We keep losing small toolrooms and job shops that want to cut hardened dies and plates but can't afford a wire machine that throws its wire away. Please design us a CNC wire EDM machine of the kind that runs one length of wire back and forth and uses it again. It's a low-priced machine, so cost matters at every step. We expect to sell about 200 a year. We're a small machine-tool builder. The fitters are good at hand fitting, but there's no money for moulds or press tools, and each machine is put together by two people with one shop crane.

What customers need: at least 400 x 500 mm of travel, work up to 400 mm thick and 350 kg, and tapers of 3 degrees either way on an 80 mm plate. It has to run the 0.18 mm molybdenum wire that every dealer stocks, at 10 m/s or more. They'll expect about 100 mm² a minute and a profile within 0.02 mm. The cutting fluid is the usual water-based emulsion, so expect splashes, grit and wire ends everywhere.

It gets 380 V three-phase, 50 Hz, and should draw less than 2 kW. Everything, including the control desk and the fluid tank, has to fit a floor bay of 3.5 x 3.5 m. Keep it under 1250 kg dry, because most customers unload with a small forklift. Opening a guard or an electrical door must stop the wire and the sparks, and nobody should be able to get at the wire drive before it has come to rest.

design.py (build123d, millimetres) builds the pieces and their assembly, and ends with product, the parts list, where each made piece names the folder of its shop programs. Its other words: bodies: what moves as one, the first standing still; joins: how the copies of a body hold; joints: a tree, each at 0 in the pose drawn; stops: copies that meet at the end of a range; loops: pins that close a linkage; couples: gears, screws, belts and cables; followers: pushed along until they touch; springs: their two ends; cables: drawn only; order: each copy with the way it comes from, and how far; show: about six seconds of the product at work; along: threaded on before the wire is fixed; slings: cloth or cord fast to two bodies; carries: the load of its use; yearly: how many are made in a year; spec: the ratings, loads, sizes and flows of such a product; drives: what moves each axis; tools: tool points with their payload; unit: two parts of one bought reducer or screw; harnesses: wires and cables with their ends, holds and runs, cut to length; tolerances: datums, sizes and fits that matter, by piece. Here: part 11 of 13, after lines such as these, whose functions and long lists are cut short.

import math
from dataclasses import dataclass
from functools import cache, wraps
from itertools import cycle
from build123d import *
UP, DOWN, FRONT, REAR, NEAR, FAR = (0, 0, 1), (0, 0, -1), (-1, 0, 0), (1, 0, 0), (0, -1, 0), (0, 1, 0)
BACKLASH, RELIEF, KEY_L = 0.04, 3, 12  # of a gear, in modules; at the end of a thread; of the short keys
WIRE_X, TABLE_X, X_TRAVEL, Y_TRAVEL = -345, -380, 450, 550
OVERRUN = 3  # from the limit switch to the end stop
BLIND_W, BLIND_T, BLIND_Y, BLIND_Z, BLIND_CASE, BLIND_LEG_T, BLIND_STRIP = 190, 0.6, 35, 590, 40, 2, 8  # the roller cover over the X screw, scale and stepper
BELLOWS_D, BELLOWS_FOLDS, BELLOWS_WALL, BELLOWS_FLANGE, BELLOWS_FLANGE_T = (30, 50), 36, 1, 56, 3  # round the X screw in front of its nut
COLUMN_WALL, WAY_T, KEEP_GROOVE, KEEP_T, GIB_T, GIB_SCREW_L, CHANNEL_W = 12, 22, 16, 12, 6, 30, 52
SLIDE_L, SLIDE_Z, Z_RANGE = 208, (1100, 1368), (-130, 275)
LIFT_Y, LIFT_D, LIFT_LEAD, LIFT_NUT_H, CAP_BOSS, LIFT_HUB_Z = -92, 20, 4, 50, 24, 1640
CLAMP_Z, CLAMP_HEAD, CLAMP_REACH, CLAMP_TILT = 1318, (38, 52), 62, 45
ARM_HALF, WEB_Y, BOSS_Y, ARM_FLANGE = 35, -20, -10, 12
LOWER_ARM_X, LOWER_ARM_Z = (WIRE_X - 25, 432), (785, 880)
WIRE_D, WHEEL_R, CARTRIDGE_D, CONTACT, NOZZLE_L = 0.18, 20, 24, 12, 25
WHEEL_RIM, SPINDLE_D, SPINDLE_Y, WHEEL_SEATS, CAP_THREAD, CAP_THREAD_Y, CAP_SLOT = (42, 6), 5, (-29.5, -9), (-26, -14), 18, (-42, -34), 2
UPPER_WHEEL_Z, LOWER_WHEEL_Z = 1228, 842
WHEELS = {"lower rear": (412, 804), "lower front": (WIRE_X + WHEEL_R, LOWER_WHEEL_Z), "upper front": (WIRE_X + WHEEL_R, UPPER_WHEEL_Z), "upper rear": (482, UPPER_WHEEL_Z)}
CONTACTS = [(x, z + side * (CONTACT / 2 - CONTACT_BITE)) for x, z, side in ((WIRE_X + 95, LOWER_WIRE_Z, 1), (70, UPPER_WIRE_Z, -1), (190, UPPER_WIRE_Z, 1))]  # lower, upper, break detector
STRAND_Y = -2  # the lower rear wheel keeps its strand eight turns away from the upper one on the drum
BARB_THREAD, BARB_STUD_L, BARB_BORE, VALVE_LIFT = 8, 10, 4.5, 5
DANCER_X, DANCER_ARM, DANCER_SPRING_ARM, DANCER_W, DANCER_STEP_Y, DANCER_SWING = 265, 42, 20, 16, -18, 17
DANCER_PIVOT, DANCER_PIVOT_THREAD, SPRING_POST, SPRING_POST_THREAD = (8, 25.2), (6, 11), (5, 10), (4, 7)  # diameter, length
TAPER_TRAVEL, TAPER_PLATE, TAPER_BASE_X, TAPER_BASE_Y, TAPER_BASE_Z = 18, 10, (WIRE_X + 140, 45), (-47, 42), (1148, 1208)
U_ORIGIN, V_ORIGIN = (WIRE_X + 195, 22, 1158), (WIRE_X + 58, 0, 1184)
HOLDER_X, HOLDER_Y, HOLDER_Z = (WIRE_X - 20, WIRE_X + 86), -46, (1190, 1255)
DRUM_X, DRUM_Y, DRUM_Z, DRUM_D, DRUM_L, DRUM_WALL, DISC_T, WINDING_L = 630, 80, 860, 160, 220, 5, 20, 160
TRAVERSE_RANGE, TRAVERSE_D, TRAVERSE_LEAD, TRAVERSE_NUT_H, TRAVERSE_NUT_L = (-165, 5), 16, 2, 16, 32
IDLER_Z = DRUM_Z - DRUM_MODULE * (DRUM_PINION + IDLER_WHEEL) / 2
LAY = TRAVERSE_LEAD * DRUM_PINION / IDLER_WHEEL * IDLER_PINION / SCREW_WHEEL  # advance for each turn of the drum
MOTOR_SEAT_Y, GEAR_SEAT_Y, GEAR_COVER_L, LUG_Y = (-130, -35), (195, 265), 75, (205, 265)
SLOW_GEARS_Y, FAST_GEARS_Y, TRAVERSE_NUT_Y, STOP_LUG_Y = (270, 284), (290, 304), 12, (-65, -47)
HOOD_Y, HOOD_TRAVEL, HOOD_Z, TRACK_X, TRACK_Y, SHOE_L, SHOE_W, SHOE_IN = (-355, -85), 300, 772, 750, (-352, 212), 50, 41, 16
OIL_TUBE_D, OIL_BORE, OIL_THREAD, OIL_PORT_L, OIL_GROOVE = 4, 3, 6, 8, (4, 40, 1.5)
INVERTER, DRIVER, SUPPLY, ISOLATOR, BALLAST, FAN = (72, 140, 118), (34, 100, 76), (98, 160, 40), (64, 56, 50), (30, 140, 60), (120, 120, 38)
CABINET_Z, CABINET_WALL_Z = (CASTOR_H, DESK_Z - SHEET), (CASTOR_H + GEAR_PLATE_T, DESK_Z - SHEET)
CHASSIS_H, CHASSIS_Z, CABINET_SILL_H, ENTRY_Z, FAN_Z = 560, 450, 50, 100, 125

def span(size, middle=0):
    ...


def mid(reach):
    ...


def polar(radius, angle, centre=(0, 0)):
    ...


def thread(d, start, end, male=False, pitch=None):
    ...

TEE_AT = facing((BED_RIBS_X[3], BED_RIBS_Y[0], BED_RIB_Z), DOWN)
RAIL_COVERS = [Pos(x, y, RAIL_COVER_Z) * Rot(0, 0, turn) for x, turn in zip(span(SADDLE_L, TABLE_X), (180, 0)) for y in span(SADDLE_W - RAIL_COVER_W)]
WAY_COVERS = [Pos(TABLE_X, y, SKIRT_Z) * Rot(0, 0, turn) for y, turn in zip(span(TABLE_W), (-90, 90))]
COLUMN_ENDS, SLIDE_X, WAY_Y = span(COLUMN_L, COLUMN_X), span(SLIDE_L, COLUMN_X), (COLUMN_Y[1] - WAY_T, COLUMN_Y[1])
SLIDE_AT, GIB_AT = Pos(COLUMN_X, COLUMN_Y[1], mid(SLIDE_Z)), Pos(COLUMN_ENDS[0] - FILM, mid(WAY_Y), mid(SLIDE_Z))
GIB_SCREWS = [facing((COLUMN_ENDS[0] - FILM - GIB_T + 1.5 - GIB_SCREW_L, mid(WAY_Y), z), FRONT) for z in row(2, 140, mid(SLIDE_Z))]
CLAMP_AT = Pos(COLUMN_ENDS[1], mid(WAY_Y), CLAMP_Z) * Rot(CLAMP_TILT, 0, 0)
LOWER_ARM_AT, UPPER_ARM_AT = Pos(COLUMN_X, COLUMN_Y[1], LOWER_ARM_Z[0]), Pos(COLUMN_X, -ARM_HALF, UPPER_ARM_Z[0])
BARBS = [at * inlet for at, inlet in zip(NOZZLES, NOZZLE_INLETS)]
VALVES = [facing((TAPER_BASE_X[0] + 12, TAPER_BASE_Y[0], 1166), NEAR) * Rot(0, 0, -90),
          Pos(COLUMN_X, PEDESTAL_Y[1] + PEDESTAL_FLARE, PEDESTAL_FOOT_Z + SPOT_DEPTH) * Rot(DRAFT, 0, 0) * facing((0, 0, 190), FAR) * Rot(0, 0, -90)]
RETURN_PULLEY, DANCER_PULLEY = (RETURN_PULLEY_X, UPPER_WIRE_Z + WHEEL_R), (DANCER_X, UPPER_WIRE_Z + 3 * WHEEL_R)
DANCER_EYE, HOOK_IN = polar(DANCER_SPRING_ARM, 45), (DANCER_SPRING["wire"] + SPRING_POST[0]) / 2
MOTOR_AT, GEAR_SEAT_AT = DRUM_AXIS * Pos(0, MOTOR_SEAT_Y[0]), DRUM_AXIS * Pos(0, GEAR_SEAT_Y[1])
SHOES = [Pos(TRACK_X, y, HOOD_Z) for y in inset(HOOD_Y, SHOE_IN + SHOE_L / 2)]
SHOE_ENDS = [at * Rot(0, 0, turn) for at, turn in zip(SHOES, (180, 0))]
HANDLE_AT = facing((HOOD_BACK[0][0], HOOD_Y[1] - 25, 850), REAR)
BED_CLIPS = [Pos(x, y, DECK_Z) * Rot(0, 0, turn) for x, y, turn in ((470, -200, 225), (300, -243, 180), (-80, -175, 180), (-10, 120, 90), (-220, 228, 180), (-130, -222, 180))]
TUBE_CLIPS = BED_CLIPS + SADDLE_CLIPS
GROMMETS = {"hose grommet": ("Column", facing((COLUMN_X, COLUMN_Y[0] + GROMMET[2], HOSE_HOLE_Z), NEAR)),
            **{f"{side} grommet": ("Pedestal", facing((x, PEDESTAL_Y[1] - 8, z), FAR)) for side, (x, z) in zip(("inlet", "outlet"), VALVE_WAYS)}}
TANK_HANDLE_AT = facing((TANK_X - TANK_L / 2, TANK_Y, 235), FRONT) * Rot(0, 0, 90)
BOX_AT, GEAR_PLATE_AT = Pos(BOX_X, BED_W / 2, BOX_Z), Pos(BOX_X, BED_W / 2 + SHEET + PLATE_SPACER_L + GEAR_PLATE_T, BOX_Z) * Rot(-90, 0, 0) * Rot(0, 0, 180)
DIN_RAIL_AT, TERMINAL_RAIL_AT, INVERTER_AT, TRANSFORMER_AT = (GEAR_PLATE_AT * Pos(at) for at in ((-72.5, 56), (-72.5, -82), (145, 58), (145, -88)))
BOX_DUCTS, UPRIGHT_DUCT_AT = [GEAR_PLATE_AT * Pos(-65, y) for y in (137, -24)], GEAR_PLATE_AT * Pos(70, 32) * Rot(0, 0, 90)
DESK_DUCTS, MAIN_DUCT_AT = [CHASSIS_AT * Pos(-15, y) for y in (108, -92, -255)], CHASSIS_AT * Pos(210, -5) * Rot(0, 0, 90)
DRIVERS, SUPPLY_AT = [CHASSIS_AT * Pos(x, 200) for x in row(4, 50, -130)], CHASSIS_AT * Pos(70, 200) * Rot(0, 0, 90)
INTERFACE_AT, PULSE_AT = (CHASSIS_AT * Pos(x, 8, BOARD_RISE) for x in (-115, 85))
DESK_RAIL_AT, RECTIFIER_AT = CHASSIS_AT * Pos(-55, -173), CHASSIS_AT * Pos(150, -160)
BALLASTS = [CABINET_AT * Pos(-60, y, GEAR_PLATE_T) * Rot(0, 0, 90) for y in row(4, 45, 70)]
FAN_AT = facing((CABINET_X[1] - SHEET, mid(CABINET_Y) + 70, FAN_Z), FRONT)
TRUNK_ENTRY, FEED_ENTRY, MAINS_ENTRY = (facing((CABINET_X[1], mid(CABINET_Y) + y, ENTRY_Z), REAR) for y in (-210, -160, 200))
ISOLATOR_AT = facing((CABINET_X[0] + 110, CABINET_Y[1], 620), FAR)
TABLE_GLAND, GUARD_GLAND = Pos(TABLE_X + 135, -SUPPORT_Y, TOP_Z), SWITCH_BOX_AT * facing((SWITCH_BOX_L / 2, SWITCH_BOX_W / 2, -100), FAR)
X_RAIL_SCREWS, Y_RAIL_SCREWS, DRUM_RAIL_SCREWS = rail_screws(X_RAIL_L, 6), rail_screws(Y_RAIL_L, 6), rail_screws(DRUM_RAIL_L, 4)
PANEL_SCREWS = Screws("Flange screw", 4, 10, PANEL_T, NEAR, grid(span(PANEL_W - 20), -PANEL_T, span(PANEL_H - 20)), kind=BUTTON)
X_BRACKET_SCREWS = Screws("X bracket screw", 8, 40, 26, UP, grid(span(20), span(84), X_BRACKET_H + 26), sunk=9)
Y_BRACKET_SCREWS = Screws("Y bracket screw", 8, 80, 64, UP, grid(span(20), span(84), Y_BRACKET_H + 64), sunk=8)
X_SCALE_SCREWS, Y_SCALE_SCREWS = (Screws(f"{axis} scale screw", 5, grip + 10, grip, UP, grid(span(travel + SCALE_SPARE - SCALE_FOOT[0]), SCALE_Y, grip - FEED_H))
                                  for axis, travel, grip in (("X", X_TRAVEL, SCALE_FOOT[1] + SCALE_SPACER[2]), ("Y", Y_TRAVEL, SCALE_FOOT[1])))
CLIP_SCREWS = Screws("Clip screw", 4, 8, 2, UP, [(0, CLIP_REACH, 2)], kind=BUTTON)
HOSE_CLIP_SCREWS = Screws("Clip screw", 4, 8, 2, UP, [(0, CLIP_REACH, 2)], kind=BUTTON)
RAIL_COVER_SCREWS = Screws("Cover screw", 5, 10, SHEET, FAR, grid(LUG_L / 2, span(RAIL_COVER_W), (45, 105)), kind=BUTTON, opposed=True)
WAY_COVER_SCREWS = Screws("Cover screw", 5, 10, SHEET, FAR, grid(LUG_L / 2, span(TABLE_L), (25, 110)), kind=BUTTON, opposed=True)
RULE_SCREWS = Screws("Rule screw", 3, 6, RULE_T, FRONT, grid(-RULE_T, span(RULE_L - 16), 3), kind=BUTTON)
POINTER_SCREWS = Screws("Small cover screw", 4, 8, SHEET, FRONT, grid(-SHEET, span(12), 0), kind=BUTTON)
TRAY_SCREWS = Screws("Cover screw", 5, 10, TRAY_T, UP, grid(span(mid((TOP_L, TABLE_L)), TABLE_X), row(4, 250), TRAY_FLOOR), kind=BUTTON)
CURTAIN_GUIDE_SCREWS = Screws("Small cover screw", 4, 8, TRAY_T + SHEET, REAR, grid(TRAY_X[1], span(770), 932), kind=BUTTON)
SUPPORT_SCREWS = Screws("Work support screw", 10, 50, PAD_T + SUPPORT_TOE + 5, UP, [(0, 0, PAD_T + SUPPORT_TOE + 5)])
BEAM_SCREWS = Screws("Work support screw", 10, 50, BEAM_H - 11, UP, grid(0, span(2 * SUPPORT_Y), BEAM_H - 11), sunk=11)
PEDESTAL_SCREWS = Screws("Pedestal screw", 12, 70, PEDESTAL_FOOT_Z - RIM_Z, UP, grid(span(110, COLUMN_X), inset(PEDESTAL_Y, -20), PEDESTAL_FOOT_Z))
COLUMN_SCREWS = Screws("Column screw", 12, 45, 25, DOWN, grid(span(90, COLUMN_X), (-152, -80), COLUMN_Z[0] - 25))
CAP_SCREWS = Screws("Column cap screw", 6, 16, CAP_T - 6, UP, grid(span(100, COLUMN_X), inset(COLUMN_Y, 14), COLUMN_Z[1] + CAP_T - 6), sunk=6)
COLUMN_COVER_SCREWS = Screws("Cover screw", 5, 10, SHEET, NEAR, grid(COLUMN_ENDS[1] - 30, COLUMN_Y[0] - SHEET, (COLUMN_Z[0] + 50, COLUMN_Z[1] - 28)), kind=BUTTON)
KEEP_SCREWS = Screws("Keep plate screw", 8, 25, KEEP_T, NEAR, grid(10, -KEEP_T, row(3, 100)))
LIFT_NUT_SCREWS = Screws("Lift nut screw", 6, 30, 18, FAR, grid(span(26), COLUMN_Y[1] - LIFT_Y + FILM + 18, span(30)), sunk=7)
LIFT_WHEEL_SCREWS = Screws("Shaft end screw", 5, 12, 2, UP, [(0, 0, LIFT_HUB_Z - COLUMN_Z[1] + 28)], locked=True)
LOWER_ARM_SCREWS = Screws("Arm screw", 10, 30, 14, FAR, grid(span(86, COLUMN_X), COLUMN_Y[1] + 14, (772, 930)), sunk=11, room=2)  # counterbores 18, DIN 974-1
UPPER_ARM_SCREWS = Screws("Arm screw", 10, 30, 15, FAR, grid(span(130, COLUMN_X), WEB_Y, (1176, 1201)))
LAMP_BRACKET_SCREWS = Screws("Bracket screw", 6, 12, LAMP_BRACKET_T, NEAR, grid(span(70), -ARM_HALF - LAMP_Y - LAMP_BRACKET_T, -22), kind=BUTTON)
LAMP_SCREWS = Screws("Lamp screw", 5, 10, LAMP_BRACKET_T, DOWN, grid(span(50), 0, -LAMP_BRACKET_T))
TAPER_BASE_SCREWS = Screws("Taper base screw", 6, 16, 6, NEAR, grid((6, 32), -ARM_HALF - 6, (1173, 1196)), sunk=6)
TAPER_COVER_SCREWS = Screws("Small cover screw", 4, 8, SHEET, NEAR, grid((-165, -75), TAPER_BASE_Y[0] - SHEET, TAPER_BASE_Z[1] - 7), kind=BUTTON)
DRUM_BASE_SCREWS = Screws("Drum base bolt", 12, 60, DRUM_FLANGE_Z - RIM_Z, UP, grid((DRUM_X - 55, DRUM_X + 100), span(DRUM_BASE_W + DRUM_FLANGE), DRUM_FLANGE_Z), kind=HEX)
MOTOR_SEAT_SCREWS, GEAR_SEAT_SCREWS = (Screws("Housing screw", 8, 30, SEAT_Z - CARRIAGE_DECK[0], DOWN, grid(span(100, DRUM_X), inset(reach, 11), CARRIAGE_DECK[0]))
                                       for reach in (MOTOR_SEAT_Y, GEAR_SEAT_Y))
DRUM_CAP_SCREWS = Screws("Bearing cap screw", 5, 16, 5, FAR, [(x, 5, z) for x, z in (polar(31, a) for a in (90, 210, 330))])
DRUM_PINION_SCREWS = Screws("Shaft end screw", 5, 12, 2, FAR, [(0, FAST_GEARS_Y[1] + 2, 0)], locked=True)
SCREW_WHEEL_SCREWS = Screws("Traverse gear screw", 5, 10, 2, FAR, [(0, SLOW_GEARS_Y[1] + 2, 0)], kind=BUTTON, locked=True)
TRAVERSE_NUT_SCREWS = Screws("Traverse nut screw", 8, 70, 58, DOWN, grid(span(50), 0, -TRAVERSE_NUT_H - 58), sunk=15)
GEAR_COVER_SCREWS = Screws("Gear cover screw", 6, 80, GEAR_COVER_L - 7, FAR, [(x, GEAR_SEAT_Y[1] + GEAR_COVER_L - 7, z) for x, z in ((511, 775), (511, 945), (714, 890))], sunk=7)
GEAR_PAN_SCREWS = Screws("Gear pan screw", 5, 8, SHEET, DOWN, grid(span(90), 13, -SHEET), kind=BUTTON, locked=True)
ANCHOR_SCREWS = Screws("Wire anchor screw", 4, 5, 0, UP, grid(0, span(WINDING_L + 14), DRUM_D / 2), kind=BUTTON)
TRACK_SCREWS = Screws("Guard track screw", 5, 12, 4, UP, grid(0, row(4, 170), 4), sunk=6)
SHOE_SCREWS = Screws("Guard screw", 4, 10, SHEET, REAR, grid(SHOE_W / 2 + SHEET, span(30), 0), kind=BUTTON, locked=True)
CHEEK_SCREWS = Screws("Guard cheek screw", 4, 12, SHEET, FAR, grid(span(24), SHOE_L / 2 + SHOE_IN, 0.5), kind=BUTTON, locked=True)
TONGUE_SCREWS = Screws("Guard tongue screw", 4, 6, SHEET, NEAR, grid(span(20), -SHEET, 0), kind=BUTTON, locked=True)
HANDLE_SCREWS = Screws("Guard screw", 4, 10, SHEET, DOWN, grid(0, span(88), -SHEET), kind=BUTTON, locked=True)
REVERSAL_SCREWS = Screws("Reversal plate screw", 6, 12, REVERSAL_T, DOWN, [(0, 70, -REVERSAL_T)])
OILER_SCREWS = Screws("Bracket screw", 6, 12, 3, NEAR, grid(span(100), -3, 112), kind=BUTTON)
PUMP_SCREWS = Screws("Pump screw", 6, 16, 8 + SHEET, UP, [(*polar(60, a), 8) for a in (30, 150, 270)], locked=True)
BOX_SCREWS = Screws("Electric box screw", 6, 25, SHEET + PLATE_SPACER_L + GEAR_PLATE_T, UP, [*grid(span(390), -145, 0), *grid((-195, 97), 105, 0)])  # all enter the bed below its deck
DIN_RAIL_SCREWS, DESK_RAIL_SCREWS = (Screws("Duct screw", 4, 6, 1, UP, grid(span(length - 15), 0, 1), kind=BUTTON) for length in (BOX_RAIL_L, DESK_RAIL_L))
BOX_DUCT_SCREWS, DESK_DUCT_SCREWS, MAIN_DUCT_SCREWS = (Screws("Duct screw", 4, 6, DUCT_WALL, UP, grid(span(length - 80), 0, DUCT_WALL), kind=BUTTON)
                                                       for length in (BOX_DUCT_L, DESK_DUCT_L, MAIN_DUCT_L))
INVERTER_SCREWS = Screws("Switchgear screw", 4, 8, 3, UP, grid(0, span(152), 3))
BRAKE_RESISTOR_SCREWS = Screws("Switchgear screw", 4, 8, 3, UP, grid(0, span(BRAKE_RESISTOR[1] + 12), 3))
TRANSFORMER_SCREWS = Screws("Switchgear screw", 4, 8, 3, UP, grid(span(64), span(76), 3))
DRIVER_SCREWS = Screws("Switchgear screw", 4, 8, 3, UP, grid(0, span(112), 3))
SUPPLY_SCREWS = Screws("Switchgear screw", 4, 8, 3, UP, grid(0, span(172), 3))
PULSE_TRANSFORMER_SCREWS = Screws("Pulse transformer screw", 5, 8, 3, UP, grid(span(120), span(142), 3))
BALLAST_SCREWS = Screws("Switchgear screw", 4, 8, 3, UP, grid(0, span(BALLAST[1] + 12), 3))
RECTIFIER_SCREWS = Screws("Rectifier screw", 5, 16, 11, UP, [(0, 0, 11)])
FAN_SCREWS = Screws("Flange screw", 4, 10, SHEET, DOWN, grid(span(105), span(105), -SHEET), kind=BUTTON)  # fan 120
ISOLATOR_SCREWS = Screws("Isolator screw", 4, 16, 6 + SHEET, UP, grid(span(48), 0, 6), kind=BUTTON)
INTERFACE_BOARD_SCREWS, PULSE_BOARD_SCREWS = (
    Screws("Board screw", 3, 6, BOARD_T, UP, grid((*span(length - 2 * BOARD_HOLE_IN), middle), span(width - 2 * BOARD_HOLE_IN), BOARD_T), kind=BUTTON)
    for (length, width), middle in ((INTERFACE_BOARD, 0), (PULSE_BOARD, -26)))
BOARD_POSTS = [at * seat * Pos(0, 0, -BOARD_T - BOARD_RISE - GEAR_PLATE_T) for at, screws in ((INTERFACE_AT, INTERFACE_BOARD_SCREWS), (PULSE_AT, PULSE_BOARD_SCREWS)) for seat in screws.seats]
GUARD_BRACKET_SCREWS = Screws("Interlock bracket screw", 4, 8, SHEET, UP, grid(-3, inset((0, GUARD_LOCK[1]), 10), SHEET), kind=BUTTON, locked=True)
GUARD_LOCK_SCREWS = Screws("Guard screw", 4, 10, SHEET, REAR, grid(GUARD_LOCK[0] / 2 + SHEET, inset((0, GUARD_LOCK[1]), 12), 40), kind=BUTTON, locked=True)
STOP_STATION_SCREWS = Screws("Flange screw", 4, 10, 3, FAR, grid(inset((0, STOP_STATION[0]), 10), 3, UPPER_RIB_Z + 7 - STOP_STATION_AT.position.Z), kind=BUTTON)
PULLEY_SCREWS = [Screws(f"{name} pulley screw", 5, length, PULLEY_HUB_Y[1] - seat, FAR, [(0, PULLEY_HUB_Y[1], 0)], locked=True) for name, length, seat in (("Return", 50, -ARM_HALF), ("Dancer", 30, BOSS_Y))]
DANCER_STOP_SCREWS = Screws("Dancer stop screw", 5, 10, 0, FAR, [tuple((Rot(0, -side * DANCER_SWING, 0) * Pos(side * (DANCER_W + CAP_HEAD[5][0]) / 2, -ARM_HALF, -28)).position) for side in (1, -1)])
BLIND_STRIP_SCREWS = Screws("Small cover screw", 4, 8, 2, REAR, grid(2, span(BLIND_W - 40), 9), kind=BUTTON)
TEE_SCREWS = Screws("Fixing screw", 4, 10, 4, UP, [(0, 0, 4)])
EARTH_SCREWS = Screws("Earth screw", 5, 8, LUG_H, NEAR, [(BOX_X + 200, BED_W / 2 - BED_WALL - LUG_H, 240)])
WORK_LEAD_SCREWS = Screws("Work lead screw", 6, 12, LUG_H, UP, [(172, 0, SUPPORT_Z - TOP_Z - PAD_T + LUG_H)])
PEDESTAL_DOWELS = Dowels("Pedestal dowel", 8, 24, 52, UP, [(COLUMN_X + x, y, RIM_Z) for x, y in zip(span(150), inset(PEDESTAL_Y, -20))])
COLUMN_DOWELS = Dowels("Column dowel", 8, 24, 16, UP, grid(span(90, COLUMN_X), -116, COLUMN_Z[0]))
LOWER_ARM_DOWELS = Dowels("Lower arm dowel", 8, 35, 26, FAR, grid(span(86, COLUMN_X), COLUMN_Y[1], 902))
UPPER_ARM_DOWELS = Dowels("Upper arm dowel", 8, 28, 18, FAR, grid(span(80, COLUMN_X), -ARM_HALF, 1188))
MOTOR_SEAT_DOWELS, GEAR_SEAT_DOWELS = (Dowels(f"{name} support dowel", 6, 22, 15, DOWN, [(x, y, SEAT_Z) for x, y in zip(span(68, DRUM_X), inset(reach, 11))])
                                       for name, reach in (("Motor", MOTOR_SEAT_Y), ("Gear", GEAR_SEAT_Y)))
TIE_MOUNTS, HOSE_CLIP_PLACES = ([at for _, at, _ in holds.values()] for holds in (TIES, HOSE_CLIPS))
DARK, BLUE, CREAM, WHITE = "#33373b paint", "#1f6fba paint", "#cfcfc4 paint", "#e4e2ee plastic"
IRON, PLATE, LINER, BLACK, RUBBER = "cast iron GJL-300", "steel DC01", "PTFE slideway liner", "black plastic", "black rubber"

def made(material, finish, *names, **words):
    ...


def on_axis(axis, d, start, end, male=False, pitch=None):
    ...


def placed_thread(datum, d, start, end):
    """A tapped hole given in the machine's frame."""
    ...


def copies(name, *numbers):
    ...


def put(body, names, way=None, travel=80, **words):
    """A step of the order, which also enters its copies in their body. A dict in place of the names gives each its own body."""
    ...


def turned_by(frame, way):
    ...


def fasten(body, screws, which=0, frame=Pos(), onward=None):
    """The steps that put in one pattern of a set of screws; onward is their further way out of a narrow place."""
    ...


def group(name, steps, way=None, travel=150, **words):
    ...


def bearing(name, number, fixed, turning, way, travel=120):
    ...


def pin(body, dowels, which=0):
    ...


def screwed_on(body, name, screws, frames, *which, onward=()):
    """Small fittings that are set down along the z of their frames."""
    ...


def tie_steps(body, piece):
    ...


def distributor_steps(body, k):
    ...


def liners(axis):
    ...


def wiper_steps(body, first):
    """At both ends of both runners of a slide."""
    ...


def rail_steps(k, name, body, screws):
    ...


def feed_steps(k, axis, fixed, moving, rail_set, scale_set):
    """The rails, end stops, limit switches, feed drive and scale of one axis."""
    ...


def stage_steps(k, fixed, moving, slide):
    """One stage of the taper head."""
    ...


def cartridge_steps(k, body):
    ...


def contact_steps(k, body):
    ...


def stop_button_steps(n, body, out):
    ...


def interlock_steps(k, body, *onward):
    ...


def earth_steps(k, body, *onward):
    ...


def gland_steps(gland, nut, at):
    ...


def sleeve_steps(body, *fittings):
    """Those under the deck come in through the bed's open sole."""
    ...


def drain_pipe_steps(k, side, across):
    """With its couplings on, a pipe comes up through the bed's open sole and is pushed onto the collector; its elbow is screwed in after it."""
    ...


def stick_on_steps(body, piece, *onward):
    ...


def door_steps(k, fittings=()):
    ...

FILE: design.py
# ---------------------------------------------------------------- wire, order of assembly and listing

DANCER_SLOPE = math.degrees(math.atan2(DANCER_PULLEY[1] - UPPER_WHEEL_Z, WHEELS["upper rear"][0] - DANCER_X))


def wire_path():
    """From under the drum over the four wheels, the three contact blocks and the tensioner, and back to the drum."""
    def on(body, centre, radius, angle, sense, y=0):
        (x, z), (dx, dz) = polar(radius, angle, centre), polar(1, angle + 90 * sense)
        return body, (x, y, z), (dx, 0, dz)
    drum, rear, over_block = (DRUM_X, DRUM_Z), WHEELS["upper rear"], (CONTACT + WIRE_D) / 2
    gap = Vector(rear) - Vector(drum)
    leave = math.degrees(math.atan2(gap.Y, gap.X) - math.acos((DRUM_D / 2 - WHEEL_R) / gap.length))
    return [on("frame", drum, DRUM_D / 2 + WIRE_D, 258, -1, STRAND_Y), *(on("frame", WHEELS["lower rear"], WHEEL_R, a, 1, STRAND_Y) for a in (78, 90)),
            on("frame", CONTACTS[0], over_block, 270, -1),
            *(on("frame", WHEELS["lower front"], WHEEL_R, a, -1) for a in range(270, 179, -15)), *(on("v slide", WHEELS["upper front"], WHEEL_R, a, -1) for a in range(180, 89, -15)),
            on("arm", CONTACTS[1], over_block, 90, -1), on("arm", CONTACTS[2], over_block, 270, 1),
            *(on("arm", RETURN_PULLEY, WHEEL_R, a, 1) for a in range(-90, 91, 30)), *(on("dancer", DANCER_PULLEY, WHEEL_R, a, -1) for a in (*range(270, 89, -30), 90 - DANCER_SLOPE)),
            *(on("arm", rear, WHEEL_R, a, -1) for a in (90 - DANCER_SLOPE, 50, leave)), on("frame", drum, DRUM_D / 2 + WIRE_D, leave, -1)]


def taper(u, v):
    """The taper axes, and the dancer's swing that keeps the wire's length."""
    return {"u axis": u, "v axis": v, "dancer": math.degrees(math.asin(u / (1 + math.cos(math.radians(DANCER_SLOPE))) / DANCER_ARM))}


def wire_run(traverse):
    """The drum, and the wheels that the wire turns, when the carriage has gone so far."""
    drum = traverse * 360 / LAY
    wheels = [*(f"{name} wheel" for name in WHEELS), *(wheel for _, wheel in PULLEY_BODIES)]
    return {"drum": drum, **{wheel: sense * drum * DRUM_D / (2 * WHEEL_R) for wheel, sense in zip(wheels, (-1, 1, 1, 1, -1, 1))}}


# Base and carriage are each craned on by their own two eye bolts; the motor, which covers one of these, follows.
DRUM_UNIT = [
    *group("drum base", [put("frame", "Drum base-1"), *rail_steps(2, "Drum", "frame", DRUM_RAIL_SCREWS), *distributor_steps("frame", 0)], UP),
    *fasten("frame", DRUM_BASE_SCREWS, onward=[[0, 0, 10], [400, 0, 0]]),
    *group("drum carriage", [
        put("carriage", "Drum carriage-1"), bearing("Traverse bearing", 1, "carriage", "traverse screw", NEAR, 30),
        put("traverse screw", "Traverse spacer-1", FAR, 60), bearing("Traverse bearing", 2, "carriage", "traverse screw", FAR, 30),
        put("traverse screw", "Traverse screw-1", NEAR, 70), put("traverse screw", "Lead screw key-2", path=[[0, 0, 6], [0, 30, 0], [0, 0, -100]]),
        put("traverse screw", "Traverse gear-1", path=[[0, 22, 0], [0, 0, -160]]), put("traverse screw", "Shaft end washer-3", FAR), *fasten("traverse screw", SCREW_WHEEL_SCREWS),
        *group("traverse nut", [put("frame", "Traverse nut-1"), put("frame", "Oil elbow-3", UP)], path=[[0, -TRAVERSE_NUT_L - 8, 0], [0, 0, -100]]),
        *group("drum", [put("drum", "Drum shaft-1"), put("drum", copies("Drum disc key", 1, 2), UP), put("drum", "Drum disc-1", NEAR), put("drum", "Drum tube-1", FAR, 350),
                        put("drum", "Drum disc-2", FAR, 150), put("drum", copies("Drum pin", 1, 3), FRONT), put("drum", copies("Drum pin", 2, 4), REAR), *fasten("drum", ANCHOR_SCREWS),
                        put("carriage", "Gear support-1", FAR, 120), bearing("Drum bearing", 2, "carriage", "drum", FAR),
                        put("carriage", "Drum bearing cap-1", FAR), *fasten("carriage", DRUM_CAP_SCREWS), put("drum", "Drum spacer-1", FAR),
                        *group("idler", [put("idler", "Idler pinion-1"), put("idler", "Idler key-1", UP), put("idler", "Idler gear-1", FAR)], FAR), put("carriage", "Idler stud-1", FAR), put("carriage", "Angle nipple-1", FAR),
                        put("drum", copies("Drum shaft key", 1, 2), UP, 20), put("drum", "Drum pinion-1", FAR), put("drum", "Shaft end washer-2", FAR), *fasten("drum", DRUM_PINION_SCREWS),
                        put("carriage", "Motor support-1", NEAR), bearing("Drum bearing", 1, "carriage", "drum", NEAR),
                        put("drum", "Drum coupling hub-1", NEAR), put("drum", "Coupling set screw-2", DOWN, 120), put("drum", "Coupling spider-1", NEAR)], UP),
        *fasten("carriage", MOTOR_SEAT_SCREWS), *fasten("carriage", GEAR_SEAT_SCREWS), pin("carriage", MOTOR_SEAT_DOWELS), pin("carriage", GEAR_SEAT_DOWELS),
        put("carriage", "Gear pan-1", DOWN, 130), *fasten("carriage", GEAR_PAN_SCREWS), put("carriage", "Down pipe-1", DOWN, 130),
        put("carriage", copies("Reversal plate", 1, 2), DOWN), *fasten("carriage", REVERSAL_SCREWS, 0), *fasten("carriage", REVERSAL_SCREWS, 1)], UP),
    *(put("frame", f"Traverse nut screw-{n}", path=[[0, 0, -84], [92 - x, 0, 0], [0, 0, 28], [200, 0, 0]]) for n, (x, _, _) in enumerate(TRAVERSE_NUT_SCREWS.places, 1)),
    *group("switch box", [put("frame", "Switch box-1"), put("frame", copies("Proximity sensor", 1, 2, 3), UP), put("frame", copies("Sensor nut", 1, 2, 3), UP),
                          put("frame", copies("Sensor nut", 4, 5, 6), DOWN, 20), *stop_button_steps(1, "frame", FAR), *gland_steps("Small gland-1", "Small gland nut-1", GUARD_GLAND)], REAR),
    *(put("frame", copies("Switch box screw", *pair), path=[[11, 0, 0], [0, side * 60, 0], [200, 0, 0]]) for pair, side in (((1, 2), -1), ((3, 4), 1))),
    *group("drum motor", [put(None, {"Drum motor-1": "carriage", "Drum motor shaft-1": "drum"}), put("drum", "Motor coupling hub-1", FAR), put("drum", "Coupling set screw-1", DOWN)], NEAR, 60),
    *(put("carriage", copies("Drum motor bolt", *pair), path=[[0, -26, 0], [side * 130, 0, 0], [0, -400, 0]]) for pair, side in (((1, 4), 1), ((2, 3), -1))),
    put("carriage", "Gear cover-1", FAR), *fasten("carriage", GEAR_COVER_SCREWS),
    put("carriage", "Guard track-1", UP), *fasten("carriage", TRACK_SCREWS), put("carriage", "Guard stop screw-1", UP),
    *(put("drum guard", f"Guard shoe-{n}", path=[[0, TRACK_Y[1] + SHOE_L - at.position.Y, 0], [0, 0, 250]]) for n, at in enumerate(SHOES, 1)), put("carriage", "Guard stop screw-2", UP),
    put("drum guard", copies("Guard detent", 1, 2), UP),
    put("carriage", "Deck grommet-1", UP),
    *group("drum guard", [put("drum guard", "Drum guard-1"), put("drum guard", "Bow handle-1", REAR), *fasten("drum guard", HANDLE_SCREWS, 0, HANDLE_AT),
                          put("drum guard", "Guard tongue-1", FAR), *fasten("drum guard", TONGUE_SCREWS)], REAR, 250),
    *fasten("drum guard", SHOE_SCREWS, 0), *fasten("drum guard", SHOE_SCREWS, 1), *(step for k, at in enumerate(SHOE_ENDS) for step in fasten("drum guard", CHEEK_SCREWS, k, at, [[0, 0, 15], [150, 0, 0]])),
    put("carriage", "Interlock bracket-1", UP, 250), *fasten("carriage", GUARD_BRACKET_SCREWS), put("carriage", "Guard lock-1", UP, 250), *fasten("carriage", GUARD_LOCK_SCREWS),
]

BY_THE_DOOR, PULLEY_BODIES = [-400, 0, 0], [("arm", "return pulley"), ("dancer", "dancer pulley")]
CONTROL_DESK = [
    put("frame", "Cabinet floor-1"), put("frame", ["Cabinet side-1", "Isolator side-1"], UP), put("frame", "Cabinet back-1", REAR),
    *group("chassis plate", [put("frame", "Chassis plate-1"), put("frame", copies("Board standoff", *range(1, len(BOARD_POSTS) + 1)), REAR), *earth_steps(3, "frame")], UP, 620),
    put("frame", ["Cabinet sill-1", "Cabinet lintel-1"], FRONT), put("frame", "Desk shelf-1", FAR), put("frame", "Desk leg-1", FAR), put("frame", "Desk top-1", UP),
    put("frame", copies("Castor fork", 5, 6, 7, 8) + copies("Castor wheel", 5, 6, 7, 8), DOWN), put("frame", copies("Castor nut", 1, 2, 3, 4), UP),
    *gland_steps("Gland-2", "Gland nut-1", FEED_ENTRY), *gland_steps("Gland-3", "Gland nut-2", MAINS_ENTRY), *gland_steps("Trunk gland-1", "Trunk gland nut-1", TRUNK_ENTRY),
    put(None, {"Fan-1": "frame", "Fan rotor-1": "fan"}, path=[[-10, 0, 0], [0, 0, CABINET_WALL_Z[0] + FAN[1] / 2 - FAN_Z], [-250, 0, 0], [0, 0, 100], [-300, 0, 0]]), *fasten("frame", FAN_SCREWS, 0, FAN_AT),
    put("frame", "Isolator-1", NEAR), put("frame", "Isolator handle-1", FAR, 40), *fasten("frame", ISOLATOR_SCREWS, 0, ISOLATOR_AT, [[0, 40, 0], [-300, 0, 0]]),
    put("frame", copies("Cable bush", 2, 3), FAR), *stick_on_steps("frame", "Isolator side", BY_THE_DOOR), *stick_on_steps("frame", "Cabinet side", BY_THE_DOOR),
    *group("desk rail", [put("frame", "Desk rail-1"), put("frame", ["Main breaker-1", "Contactor-2", "Terminal strip-1"], FRONT)], FRONT, 400), *fasten("frame", DESK_RAIL_SCREWS, 0, DESK_RAIL_AT),
    *screwed_on("frame", "Desk duct", DESK_DUCT_SCREWS, DESK_DUCTS, 0, 1, 2), *screwed_on("frame", "Main duct", MAIN_DUCT_SCREWS, [MAIN_DUCT_AT], 0),
    *screwed_on("frame", "Stepper driver", DRIVER_SCREWS, DRIVERS, 0, 1, 2, 3, onward=[[-100, 0, 0], [0, -40, -40], BY_THE_DOOR]), *screwed_on("frame", "Power supply", SUPPLY_SCREWS, [SUPPLY_AT], 0),
    *screwed_on("frame", "Rectifier", RECTIFIER_SCREWS, [RECTIFIER_AT], 0),
    *screwed_on("frame", "Interface board", INTERFACE_BOARD_SCREWS, [INTERFACE_AT], 0), *screwed_on("frame", "Pulse board", PULSE_BOARD_SCREWS, [PULSE_AT], 0),
    *screwed_on("frame", "Ballast resistor", BALLAST_SCREWS, BALLASTS, 0, 1, 2, 3, onward=[[0, 0, 100], BY_THE_DOOR]),
    put("frame", "Pulse transformer-1", path=[[0, 0, 60], BY_THE_DOOR]), *fasten("frame", PULSE_TRANSFORMER_SCREWS, onward=[[0, 0, 150], BY_THE_DOOR]),
    *interlock_steps(1, "frame", [0, -60, -80], BY_THE_DOOR),
    put("frame", copies("Desk duct lid", 1, 2, 3), path=[[-30, 0, 0], [0, 0, 10], BY_THE_DOOR]), put("frame", "Main duct lid-1", path=[[-30, 0, 0], [0, 200, 0], BY_THE_DOOR]),
    *door_steps(3, [put("cabinet door", ["Gap meter-1", *copies("Selector switch", 1, 2, 3, 4, 5)], FRONT), put("cabinet door", copies("Selector switch nut", 1, 2, 3, 4, 5), REAR),
                    *stop_button_steps(2, "cabinet door", FRONT), *earth_steps(4, "cabinet door"), *stick_on_steps("cabinet door", "Cabinet door")]),
    put("frame", "Computer-1", FRONT, 500), put("frame", ["Monitor-1", "Keyboard-1", "Mouse-1"], UP),
]

TANK_WALLS = [*copies("Tank baffle", 1, 2), "Tank screen-1"]

ORDER = [
    put("frame", "Bed-1"), put("frame", copies("Levelling foot", 1, 2, 3, 4), DOWN, 100),
    put("frame", "Drain collector-1", path=[[0, 0, -100], [0, 100, 0], [0, 0, -300]]), *drain_pipe_steps(1, "Far", -11), *drain_pipe_steps(0, "Near", 100),
    put("frame", [*copies("Drain elbow", 1, 2), "Gland-1"], UP),
    *screwed_on("frame", "Coolant tee", TEE_SCREWS, [TEE_AT], 0), *fasten("frame", EARTH_SCREWS, onward=[[0, -100, 0], [0, 0, -300]]),
    *sleeve_steps("frame", *copies("Drain elbow", 1, 2), "Drain collector-1", "Coolant tee-1"),
    *distributor_steps("frame", 1), *screwed_on("frame", "Tube clip", CLIP_SCREWS, TUBE_CLIPS, *range(len(BED_CLIPS))), *tie_steps("frame", "Bed"),
    *feed_steps(0, "X", "frame", "saddle", X_RAIL_SCREWS, X_SCALE_SCREWS),
    *group("saddle", [put("saddle", "Saddle-1"), put("saddle", liners("X"), DOWN), *wiper_steps("saddle", 0), *distributor_steps("saddle", 2),
                      *screwed_on("saddle", "Tube clip", CLIP_SCREWS, TUBE_CLIPS, *range(len(BED_CLIPS), len(TUBE_CLIPS))), *tie_steps("saddle", "Saddle")], UP),
    *fasten("saddle", X_BRACKET_SCREWS), put("saddle", ["Roller cover strip-1", "Roller cover band-1"], UP), *fasten("saddle", BLIND_STRIP_SCREWS),
    put("saddle", copies("Rail cover", 1, 2, 3, 4), UP, 170), *(step for k in range(4) for step in fasten("saddle", RAIL_COVER_SCREWS, k, RAIL_COVERS[k])),
    *feed_steps(1, "Y", "saddle", "table", Y_RAIL_SCREWS, Y_SCALE_SCREWS),
    *group("table", [put("table", "Table-1"), put("table", liners("Y"), DOWN), *wiper_steps("table", 2), *tie_steps("table", "Table"), put("table", "Twin gland-1", UP)], UP),
    put("table", copies("Sealing washer", 1, 2, 3, 4), UP), *fasten("table", Y_BRACKET_SCREWS),
    put("table", copies("Way cover", 1, 2), UP, 170), *fasten("table", WAY_COVER_SCREWS, 0, WAY_COVERS[0]), *fasten("table", WAY_COVER_SCREWS, 1, WAY_COVERS[1]),
    put("table", "Rule-1", FRONT), *fasten("table", RULE_SCREWS), put("saddle", "Pointer-1", FRONT), *fasten("saddle", POINTER_SCREWS),
    *group("tray", [put("table", "Tray-1"), put("table", copies("Drain spout", 1, 2), DOWN), put("table", copies("Guard clip", 1, 2, 3, 4), UP), put("table", "Lower curtain guide-1", FRONT),
                    put("collar", "Arm collar-1", path=[[0, 0, 20], [-100, 0, 0]]), put("collar", copies("Curtain", 1, 2), path=[[0, 0, 20], [-100, 0, 0]]),
                    put("table", "Upper curtain guide-1", path=[[0, 0, 14], [-100, 0, 0]]), *fasten("table", CURTAIN_GUIDE_SCREWS), put("table", copies("Curtain guide nut", 1, 2), FRONT)], UP, 200),
    *fasten("table", TRAY_SCREWS, onward=[[0, 0, 50], [-60, 0, 0], [0, 0, 200]]), *sleeve_steps("table", *copies("Drain spout", 1, 2)),
    put("table", copies("Insulating pad", 1, 2, 3, 4), UP), put("table", copies("Work support", 1, 2), UP, 200),
    put("table", copies("Insulating bush", 1, 2, 3, 4), UP, 140), put("table", copies("Work support washer", 1, 2, 3, 4), UP, 140),
    *(step for k in range(4) for step in fasten("table", SUPPORT_SCREWS, k)), *fasten("table", WORK_LEAD_SCREWS),

    pin("frame", PEDESTAL_DOWELS),
    *group("column", [put("frame", "Pedestal-1"), pin("frame", COLUMN_DOWELS), put("frame", "Column-1", UP), *fasten("frame", COLUMN_SCREWS)], UP), *fasten("frame", PEDESTAL_SCREWS),
    *group("lower arm", [put("frame", "Lower arm-1"), *tie_steps("frame", "Lower arm"), *screwed_on("frame", "Hose clip", HOSE_CLIP_SCREWS, HOSE_CLIP_PLACES, 2, 3)], REAR, 785),
    *fasten("frame", LOWER_ARM_SCREWS), pin("frame", LOWER_ARM_DOWELS), *cartridge_steps(0, "frame"), *cartridge_steps(1, "frame"), *contact_steps(0, "frame"),
    put("frame", "Nozzle-1", UP), put("frame", "Hose barb-1", REAR, 20), *sleeve_steps("frame", "Hose barb-1"),

    *group("column slide", [put("arm", "Column slide-1"), put("arm", "Lift nut-1", NEAR), *fasten("arm", LIFT_NUT_SCREWS), put("arm", "Grease nipple-1", FAR)], FAR),
    put("arm", "Gib-1", UP, 520), put("arm", copies("Gib screw", 1, 2), FRONT), put("arm", copies("Gib nut", 1, 2), FRONT),
    put("arm", "Keep plate-1", FRONT), put("arm", "Keep plate-2", REAR),
    *fasten("arm", KEEP_SCREWS, 0), *fasten("arm", KEEP_SCREWS, 1),
    put("lift wheel", "Lift screw-1", UP, 510), put("frame", "Column cap-1", UP, 100), *fasten("frame", CAP_SCREWS),
    put(None, {"Lift bearing housing washer-1": "frame", "Lift bearing shaft washer-1": "lift wheel"}, UP), put("lift wheel", "Lift locknut-1", UP), put("lift wheel", "Lift locknut-2", UP),
    put("lift wheel", "Lead screw key-1", REAR), put("lift wheel", "Lift handwheel-1", UP), put("lift wheel", "Shaft end washer-1", UP), *fasten("lift wheel", LIFT_WHEEL_SCREWS),
    put("clamp", "Clamp screw-1", REAR), put("clamp", "Clamp lever-1", turned_by(CLAMP_AT, FAR)), put("clamp", "Ball knob-1", turned_by(CLAMP_AT, FAR)),
    put("arm", "Upper arm-1", FAR), *fasten("arm", UPPER_ARM_SCREWS), pin("arm", UPPER_ARM_DOWELS), *cartridge_steps(3, "arm"), *contact_steps(1, "arm"), *contact_steps(2, "arm"),
    put("arm", "Aligner post-1", FAR), put("arm", copies("Aligner rod", 1, 2), UP),
    *(put("frame", f"Grommet-{n}", turned_by(at, UP)) for n, (_, at) in enumerate(GROMMETS.values(), 1)), *screwed_on("frame", "Hose clip", HOSE_CLIP_SCREWS, HOSE_CLIP_PLACES, 0, 1),
    put("frame", ["Standoff-1", "Cable bush-1"], FRONT), *tie_steps("frame", "Standoff"), *tie_steps("arm", "Column slide"), *tie_steps("arm", "Upper arm"),
    *group("taper head", [put("arm", "Taper base-1"), *stage_steps(0, "arm", "u slide", "U slide-1"), *stage_steps(1, "u slide", "v slide", "Wheel holder-1"),
                          *cartridge_steps(2, "v slide"), put("v slide", "Upper nozzle-1", DOWN), put("v slide", "Hose barb-2", turned_by(BARBS[1], UP))], FRONT),
    *fasten("arm", TAPER_BASE_SCREWS), put("arm", "Taper cover-1", UP), *fasten("arm", TAPER_COVER_SCREWS), put("frame", "Column cover-1", NEAR), *fasten("frame", COLUMN_COVER_SCREWS),
    put(None, {"Flow valve-1": "arm", "Flow valve knob-1": "upper valve"}, NEAR), put(None, {"Flow valve-2": "frame", "Flow valve knob-2": "lower valve"}, turned_by(VALVES[1], UP)),
    *sleeve_steps("v slide", "Hose barb-2"), *sleeve_steps("arm", "Flow valve-1"), *sleeve_steps("frame", "Flow valve-2"),
    put("arm", "Lamp bracket-1", NEAR), *fasten("arm", LAMP_BRACKET_SCREWS), put("arm", "Work lamp-1", UP), *fasten("arm", LAMP_SCREWS),
    put("arm", ["Stop station-1", "Stop station head-1"], FAR), *fasten("arm", STOP_STATION_SCREWS),
    *fasten("arm", DANCER_STOP_SCREWS), put("arm", "Pulley spacer-1", FAR),
    *group("dancer", [put("dancer", "Dancer lever-1"), put("arm", "Dancer spring-1", NEAR), put("dancer", "Spring post-1", NEAR)], FAR),
    put("arm", "Dancer pivot-1", FAR), put("arm", "Spring post-2", FAR),
    *(step for n, (body, wheel) in enumerate(PULLEY_BODIES, 1) for step in (put(None, {f"Pulley hub-{n}": body, f"Pulley-{n}": wheel}, FAR), *fasten(body, PULLEY_SCREWS[n - 1]))),
    put("table", copies("Work beam", 1, 2), UP), *fasten("table", BEAM_SCREWS, 0), *fasten("table", BEAM_SCREWS, 1),

    *DRUM_UNIT,
    put("frame", ["Oiler-1", "Oiler plunger-1", "Oiler cap-1"], NEAR), *fasten("frame", OILER_SCREWS, onward=[[0, 0, 40], [0, -200, 0]]),
    put("drum", "Wire winding-1", in_place="wound"),

    *group("connector plate", [put("frame", "Connector plate-1"), put("frame", [*copies("Socket", 1, 2), "Trunk socket-1"], NEAR),
                               put("frame", [*copies("Socket nut", 1, 2), "Trunk socket nut-1"], FAR)], NEAR),
    *fasten("frame", PANEL_SCREWS), put("frame", [*copies("Plug", 1, 2), "Trunk plug-1"], NEAR), *door_steps(0), *door_steps(1),
    put("frame", copies("Hole cap", 1, 2), NEAR), put("frame", copies("Hole cap", 3, 4), FAR),
    *group("electric box", [put("frame", "Electric box-1"), put("frame", ["Box sill-1", "Box lintel-1"], FAR),
                            put("frame", copies("Clinch nut", 1, 2, 3, 4), path=[[0, -20, 0], [-100, 0, 0], [0, 100, 0]]), *earth_steps(1, "frame", [0, 300, 0]),
                            *interlock_steps(0, "frame", [0, 0, 80], [0, 300, 0])], FAR),
    put("frame", "Box cable bush-1", path=[[0, 30, 0], [0, 0, 150], [0, 250, 0]]), put("frame", copies("Plate spacer", 1, 2, 3, 4), FAR, 170),
    *group("switchgear", [put("frame", "Mounting plate-1"), *earth_steps(0, "frame"), *screwed_on("frame", "DIN rail", DIN_RAIL_SCREWS, (DIN_RAIL_AT, TERMINAL_RAIL_AT), 0, 1),
                          *screwed_on("frame", "Box duct", BOX_DUCT_SCREWS, BOX_DUCTS, 0, 1), put("frame", "Upright duct-1", FAR), *fasten("frame", BOX_DUCT_SCREWS, 2, UPRIGHT_DUCT_AT),
                          put("frame", ["Circuit breaker-1", "Drum contactor-1", "Pump breaker-1", "Contactor-1", "Reversing relay-1", "Box terminal strip-1", "Inverter-1", "Control transformer-1"], FAR),
                          put("frame", "Braking resistor-1", FAR), *fasten("frame", BRAKE_RESISTOR_SCREWS, 0, GEAR_PLATE_AT),
                          *fasten("frame", INVERTER_SCREWS, 0, GEAR_PLATE_AT), *fasten("frame", TRANSFORMER_SCREWS, 0, GEAR_PLATE_AT)], FAR, 170),
    *fasten("frame", BOX_SCREWS, 0, GEAR_PLATE_AT), put("frame", [*copies("Back shell", 1, 2), "Trunk back shell-1"], path=[[0, 60, 0], [0, 0, -300]]),
    *(put("frame", lid, FAR) for lid in copies("Box duct lid", 1, 2, 3)), *door_steps(2, [*earth_steps(2, "box door"), put("box door", "Box door seal-1", NEAR)]),
    put("table", copies("Drain strainer", 1, 2), UP, 220), put("table", "Right splash panel-1", UP, 220), put("table", "Left splash panel-1", UP, 220),

    *group("coolant tank", [put("tank", "Tank shell-1"), put("tank", TANK_WALLS, UP, 240), put("tank", "Tank front-1", FRONT), put("tank", "Tank rear-1", REAR), put("tank", "Return stub-1", FAR),
                            put("tank", copies("Tank ledge", 1, 2), UP), put("tank", copies("Tank skid", 1, 2), DOWN), put("tank", copies("Castor fork", 1, 2, 3, 4) + copies("Castor wheel", 1, 2, 3, 4), DOWN),
                            put("tank", "Bow handle-2", FRONT), *fasten("tank", HANDLE_SCREWS, 1, TANK_HANDLE_AT, [[40, 0, 0], [0, 0, 80]]),
                            *group("tank lid", [put("tank", "Tank lid-1"), put(None, {"Pump-1": "tank", "Pump terminal cover-1": "tank", "Pump impeller-1": "pump"}, UP, 170), *fasten("tank", PUMP_SCREWS),
                                                put("tank", copies("Pump nut", 1, 2, 3), DOWN, 20), put("tank", "Pump riser-1", UP)], UP, 200), *sleeve_steps("tank", "Pump riser-1", "Return stub-1")], NEAR),
    *group("control desk", CONTROL_DESK, FRONT),
]

Y_RANGE, TAPER_RANGE = span(Y_TRAVEL + 2 * OVERRUN), span(2 * TAPER_TRAVEL)
DRUM_RPM, WORK_KG, VALVE_OPEN = 1370, 400, 360 * VALVE_LIFT
OIL_STUD = [on_axis("Z", OIL_THREAD, 0, -5, True)]
ROLLER_COVER = f"spring roller way cover {BLIND_W} wide, 550 pull-out, coated fabric band"
SCREW_BELLOWS = "round ball screw bellows {} x {}, 85 shut, 600 open, coated fabric, with guide rings and two flanges".format(*BELLOWS_D)

product = {
    "name": "CNC wire EDM machine",
    "yearly": 200,
    "pieces": {
        **made(IRON, DARK, "Bed", "Saddle", "Table", "Work support", "Thrust housing", "Gear case", "X nut bracket", "Y nut bracket", "Pedestal", "Column", "Column cap", "Upper arm",
               "Drum base", "Motor support"),
        **made(IRON, DARK, "Lower arm", threads=[placed_thread(LOWER_ARM_AT, 12, (WIRE_X, 0, LOWER_ARM_Z[1]), (WIRE_X, 0, LOWER_ARM_Z[1] - ARM_FLANGE))]),
        **made(IRON, DARK, "Column slide", threads=[placed_thread(SLIDE_AT, 10, *((x, mid(WAY_Y), CLAMP_Z) for x in (SLIDE_X[1], COLUMN_ENDS[1]))),
                                                    *(placed_thread(SLIDE_AT, 6, *((x, mid(WAY_Y), at.position.Z) for x in (SLIDE_X[0], COLUMN_ENDS[0] - GIB_T - 0.5))) for at in GIB_SCREWS)]),
        **made(IRON, DARK, "Gear support", threads=[placed_thread(GEAR_SEAT_AT, 10, *((DRUM_X, GEAR_SEAT_Y[1] - y, IDLER_Z) for y in (0, 22)))]),
        **made(IRON, BLUE, "Drum carriage"),
        **made(IRON, "cast iron", "Gib"),
        **made("bearing steel 100Cr6", "steel", "X V rail", "X flat rail", "Y V rail", "Y flat rail", "Drum V rail", "Drum flat rail"),
        **made("bearing steel 100Cr6", "steel", "Guide wheel"),
        **made("steel C45", "steel", "Feed gear", "Feed pinion", "Drum pinion", "Idler gear", "Traverse gear", "Drum shaft", "Thrust spacer", "Drum spacer", "Traverse spacer"),
        **made("steel C45", "blackened steel", "Thrust cap", "Drum bearing cap", "Keep plate"),
        **made("mild steel S235", BLUE, "Guard track"),
        **made("steel C45", "chrome", "Feed dial", "Handwheel spacer"),
        **made("brass C360", "brass", "Contact stud"),
        **made(LINER, "#2f6b62 plastic", "X V liner", "X flat liner", "Y V liner", "Y flat liner"),
        **made("steel C45", "steel", "Lift screw", threads=[on_axis("Z", LIFT_D, -CAP_BOSS - 0.5, Z_RANGE[0] - Z_RANGE[1] - CAP_BOSS - LIFT_NUT_H - 10, True, LIFT_LEAD)]),
        **made("steel C45", "steel", "Traverse screw", threads=[on_axis("Y", TRAVERSE_D, TRAVERSE_NUT_Y - 30, LUG_Y[0] - 10, True, TRAVERSE_LEAD)]),
        **made("steel C45", "steel", "Idler stud", threads=[on_axis("Y", 10, -RELIEF, -16, True)]),
        **made("steel C45", "blackened steel", "Clamp screw", threads=[on_axis("X", 10, 3, CLAMP_HEAD[0] - RELIEF, True), thread(8, *((mid(CLAMP_HEAD), y, 0) for y in span(20)))]),
        **made("steel C45", "blackened steel", "Clamp lever", threads=[on_axis("Y", 8, 10, -4, True)]),
        **made("bronze CuSn12", "bronze", "Lift nut", threads=[on_axis("Z", LIFT_D, *span(LIFT_NUT_H), pitch=LIFT_LEAD)]),
        **made("bronze CuSn12", "bronze", "Traverse nut", threads=[on_axis("Y", TRAVERSE_D, *span(36), pitch=TRAVERSE_LEAD)]),
        **made("bronze CuSn12", "bronze", "Idler pinion"),
        **made("stainless steel 420", "stainless steel", "Work beam"),
        **made("stainless steel 304", "stainless steel", "Drum tube", "Rule", "Pointer", "Dial index", "Wheel spacer"),
        **made("aluminium 6061-T6", "aluminium", "Hole cap"),
        **made("aluminium 6061-T6", DARK, "Taper base", "U slide", "Taper motor plate"),
        **made("aluminium 5052-H32", "aluminium", "Connector plate"),
        **made("aluminium A356", DARK, "Gear cover"),
        **made("phenolic laminate", "#4a2c28 plastic", "Cartridge cap", threads=[on_axis("Y", CAP_THREAD, 2, 6, True, 1)]),
        **made("phenolic laminate", "#8f8562 plastic", "Insulating pad", "Insulating bush", "Drum disc"),
        **made("phenolic laminate", "#8f8562 plastic", "Wheel holder", threads=[placed_thread(Pos(V_ORIGIN), 12, *((WIRE_X, 0, HOLDER_Z[0] + z) for z in (0, 12)))]),
        **made("acetal (POM)", BLACK, "Wheel cartridge", threads=[on_axis("Y", CAP_THREAD, *CAP_THREAD_Y, pitch=1)]),
        **made("acetal (POM)", WHITE, "Nozzle", "Upper nozzle", threads=[on_axis("Z", 12, -RELIEF, -10, True)]),
        **made("acetal (POM)", BLACK, "Contact post", "Aligner post", "Guard shoe"),
        **made("acetal (POM)", BLACK, "Dancer lever", threads=[thread(SPRING_POST_THREAD[0], *((DANCER_EYE[0], y, DANCER_EYE[1]) for y in (DANCER_STEP_Y, BOSS_Y)))]),
        **made("spring steel", "zinc steel", "Dancer spring"),
        **made("PVC", "#1f6fba plastic", "Arm collar"),
        **made("free-cutting steel 11SMnPb30", "blackened steel", "End stop"),
        **made("PC", WHITE, "Right splash panel", "Left splash panel"),
        **made(PLATE, DARK, "Bed door", "Gear case lid", "Rail cover", "Way cover", "Column cover", "Taper cover", "Gear pan", "Lamp bracket", "Switch box",
               "Tank shell", "Tank front", "Tank rear", "Tank baffle", "Tank screen", "Tank ledge", "Tank lid", "Electric box", "Box sill", "Box lintel", "Box door"),
        **made(PLATE, BLUE, "Tray", "Guard clip", "Lower curtain guide", "Upper curtain guide", "Drum guard"),
        **made(PLATE, CREAM, "Cabinet side", "Isolator side", "Cabinet back", "Cabinet floor", "Cabinet sill", "Cabinet lintel", "Chassis plate", "Cabinet door", "Desk top", "Desk leg", "Desk shelf"),
        **made(PLATE, "zinc steel", "Mounting plate", "Reversal plate", "V wiper plate", "Flat wiper plate", "Interlock bracket"),
        **made("FR4", "green plastic", "Pulse board", "Interface board"),
        **made("felt", "felt", "V wiper", "Flat wiper"),
        **made("mild steel S235", DARK, "Drain spout", "Tank skid", "Return stub"), **made("mild steel S235", "zinc steel", "Near drain pipe", "Far drain pipe"),
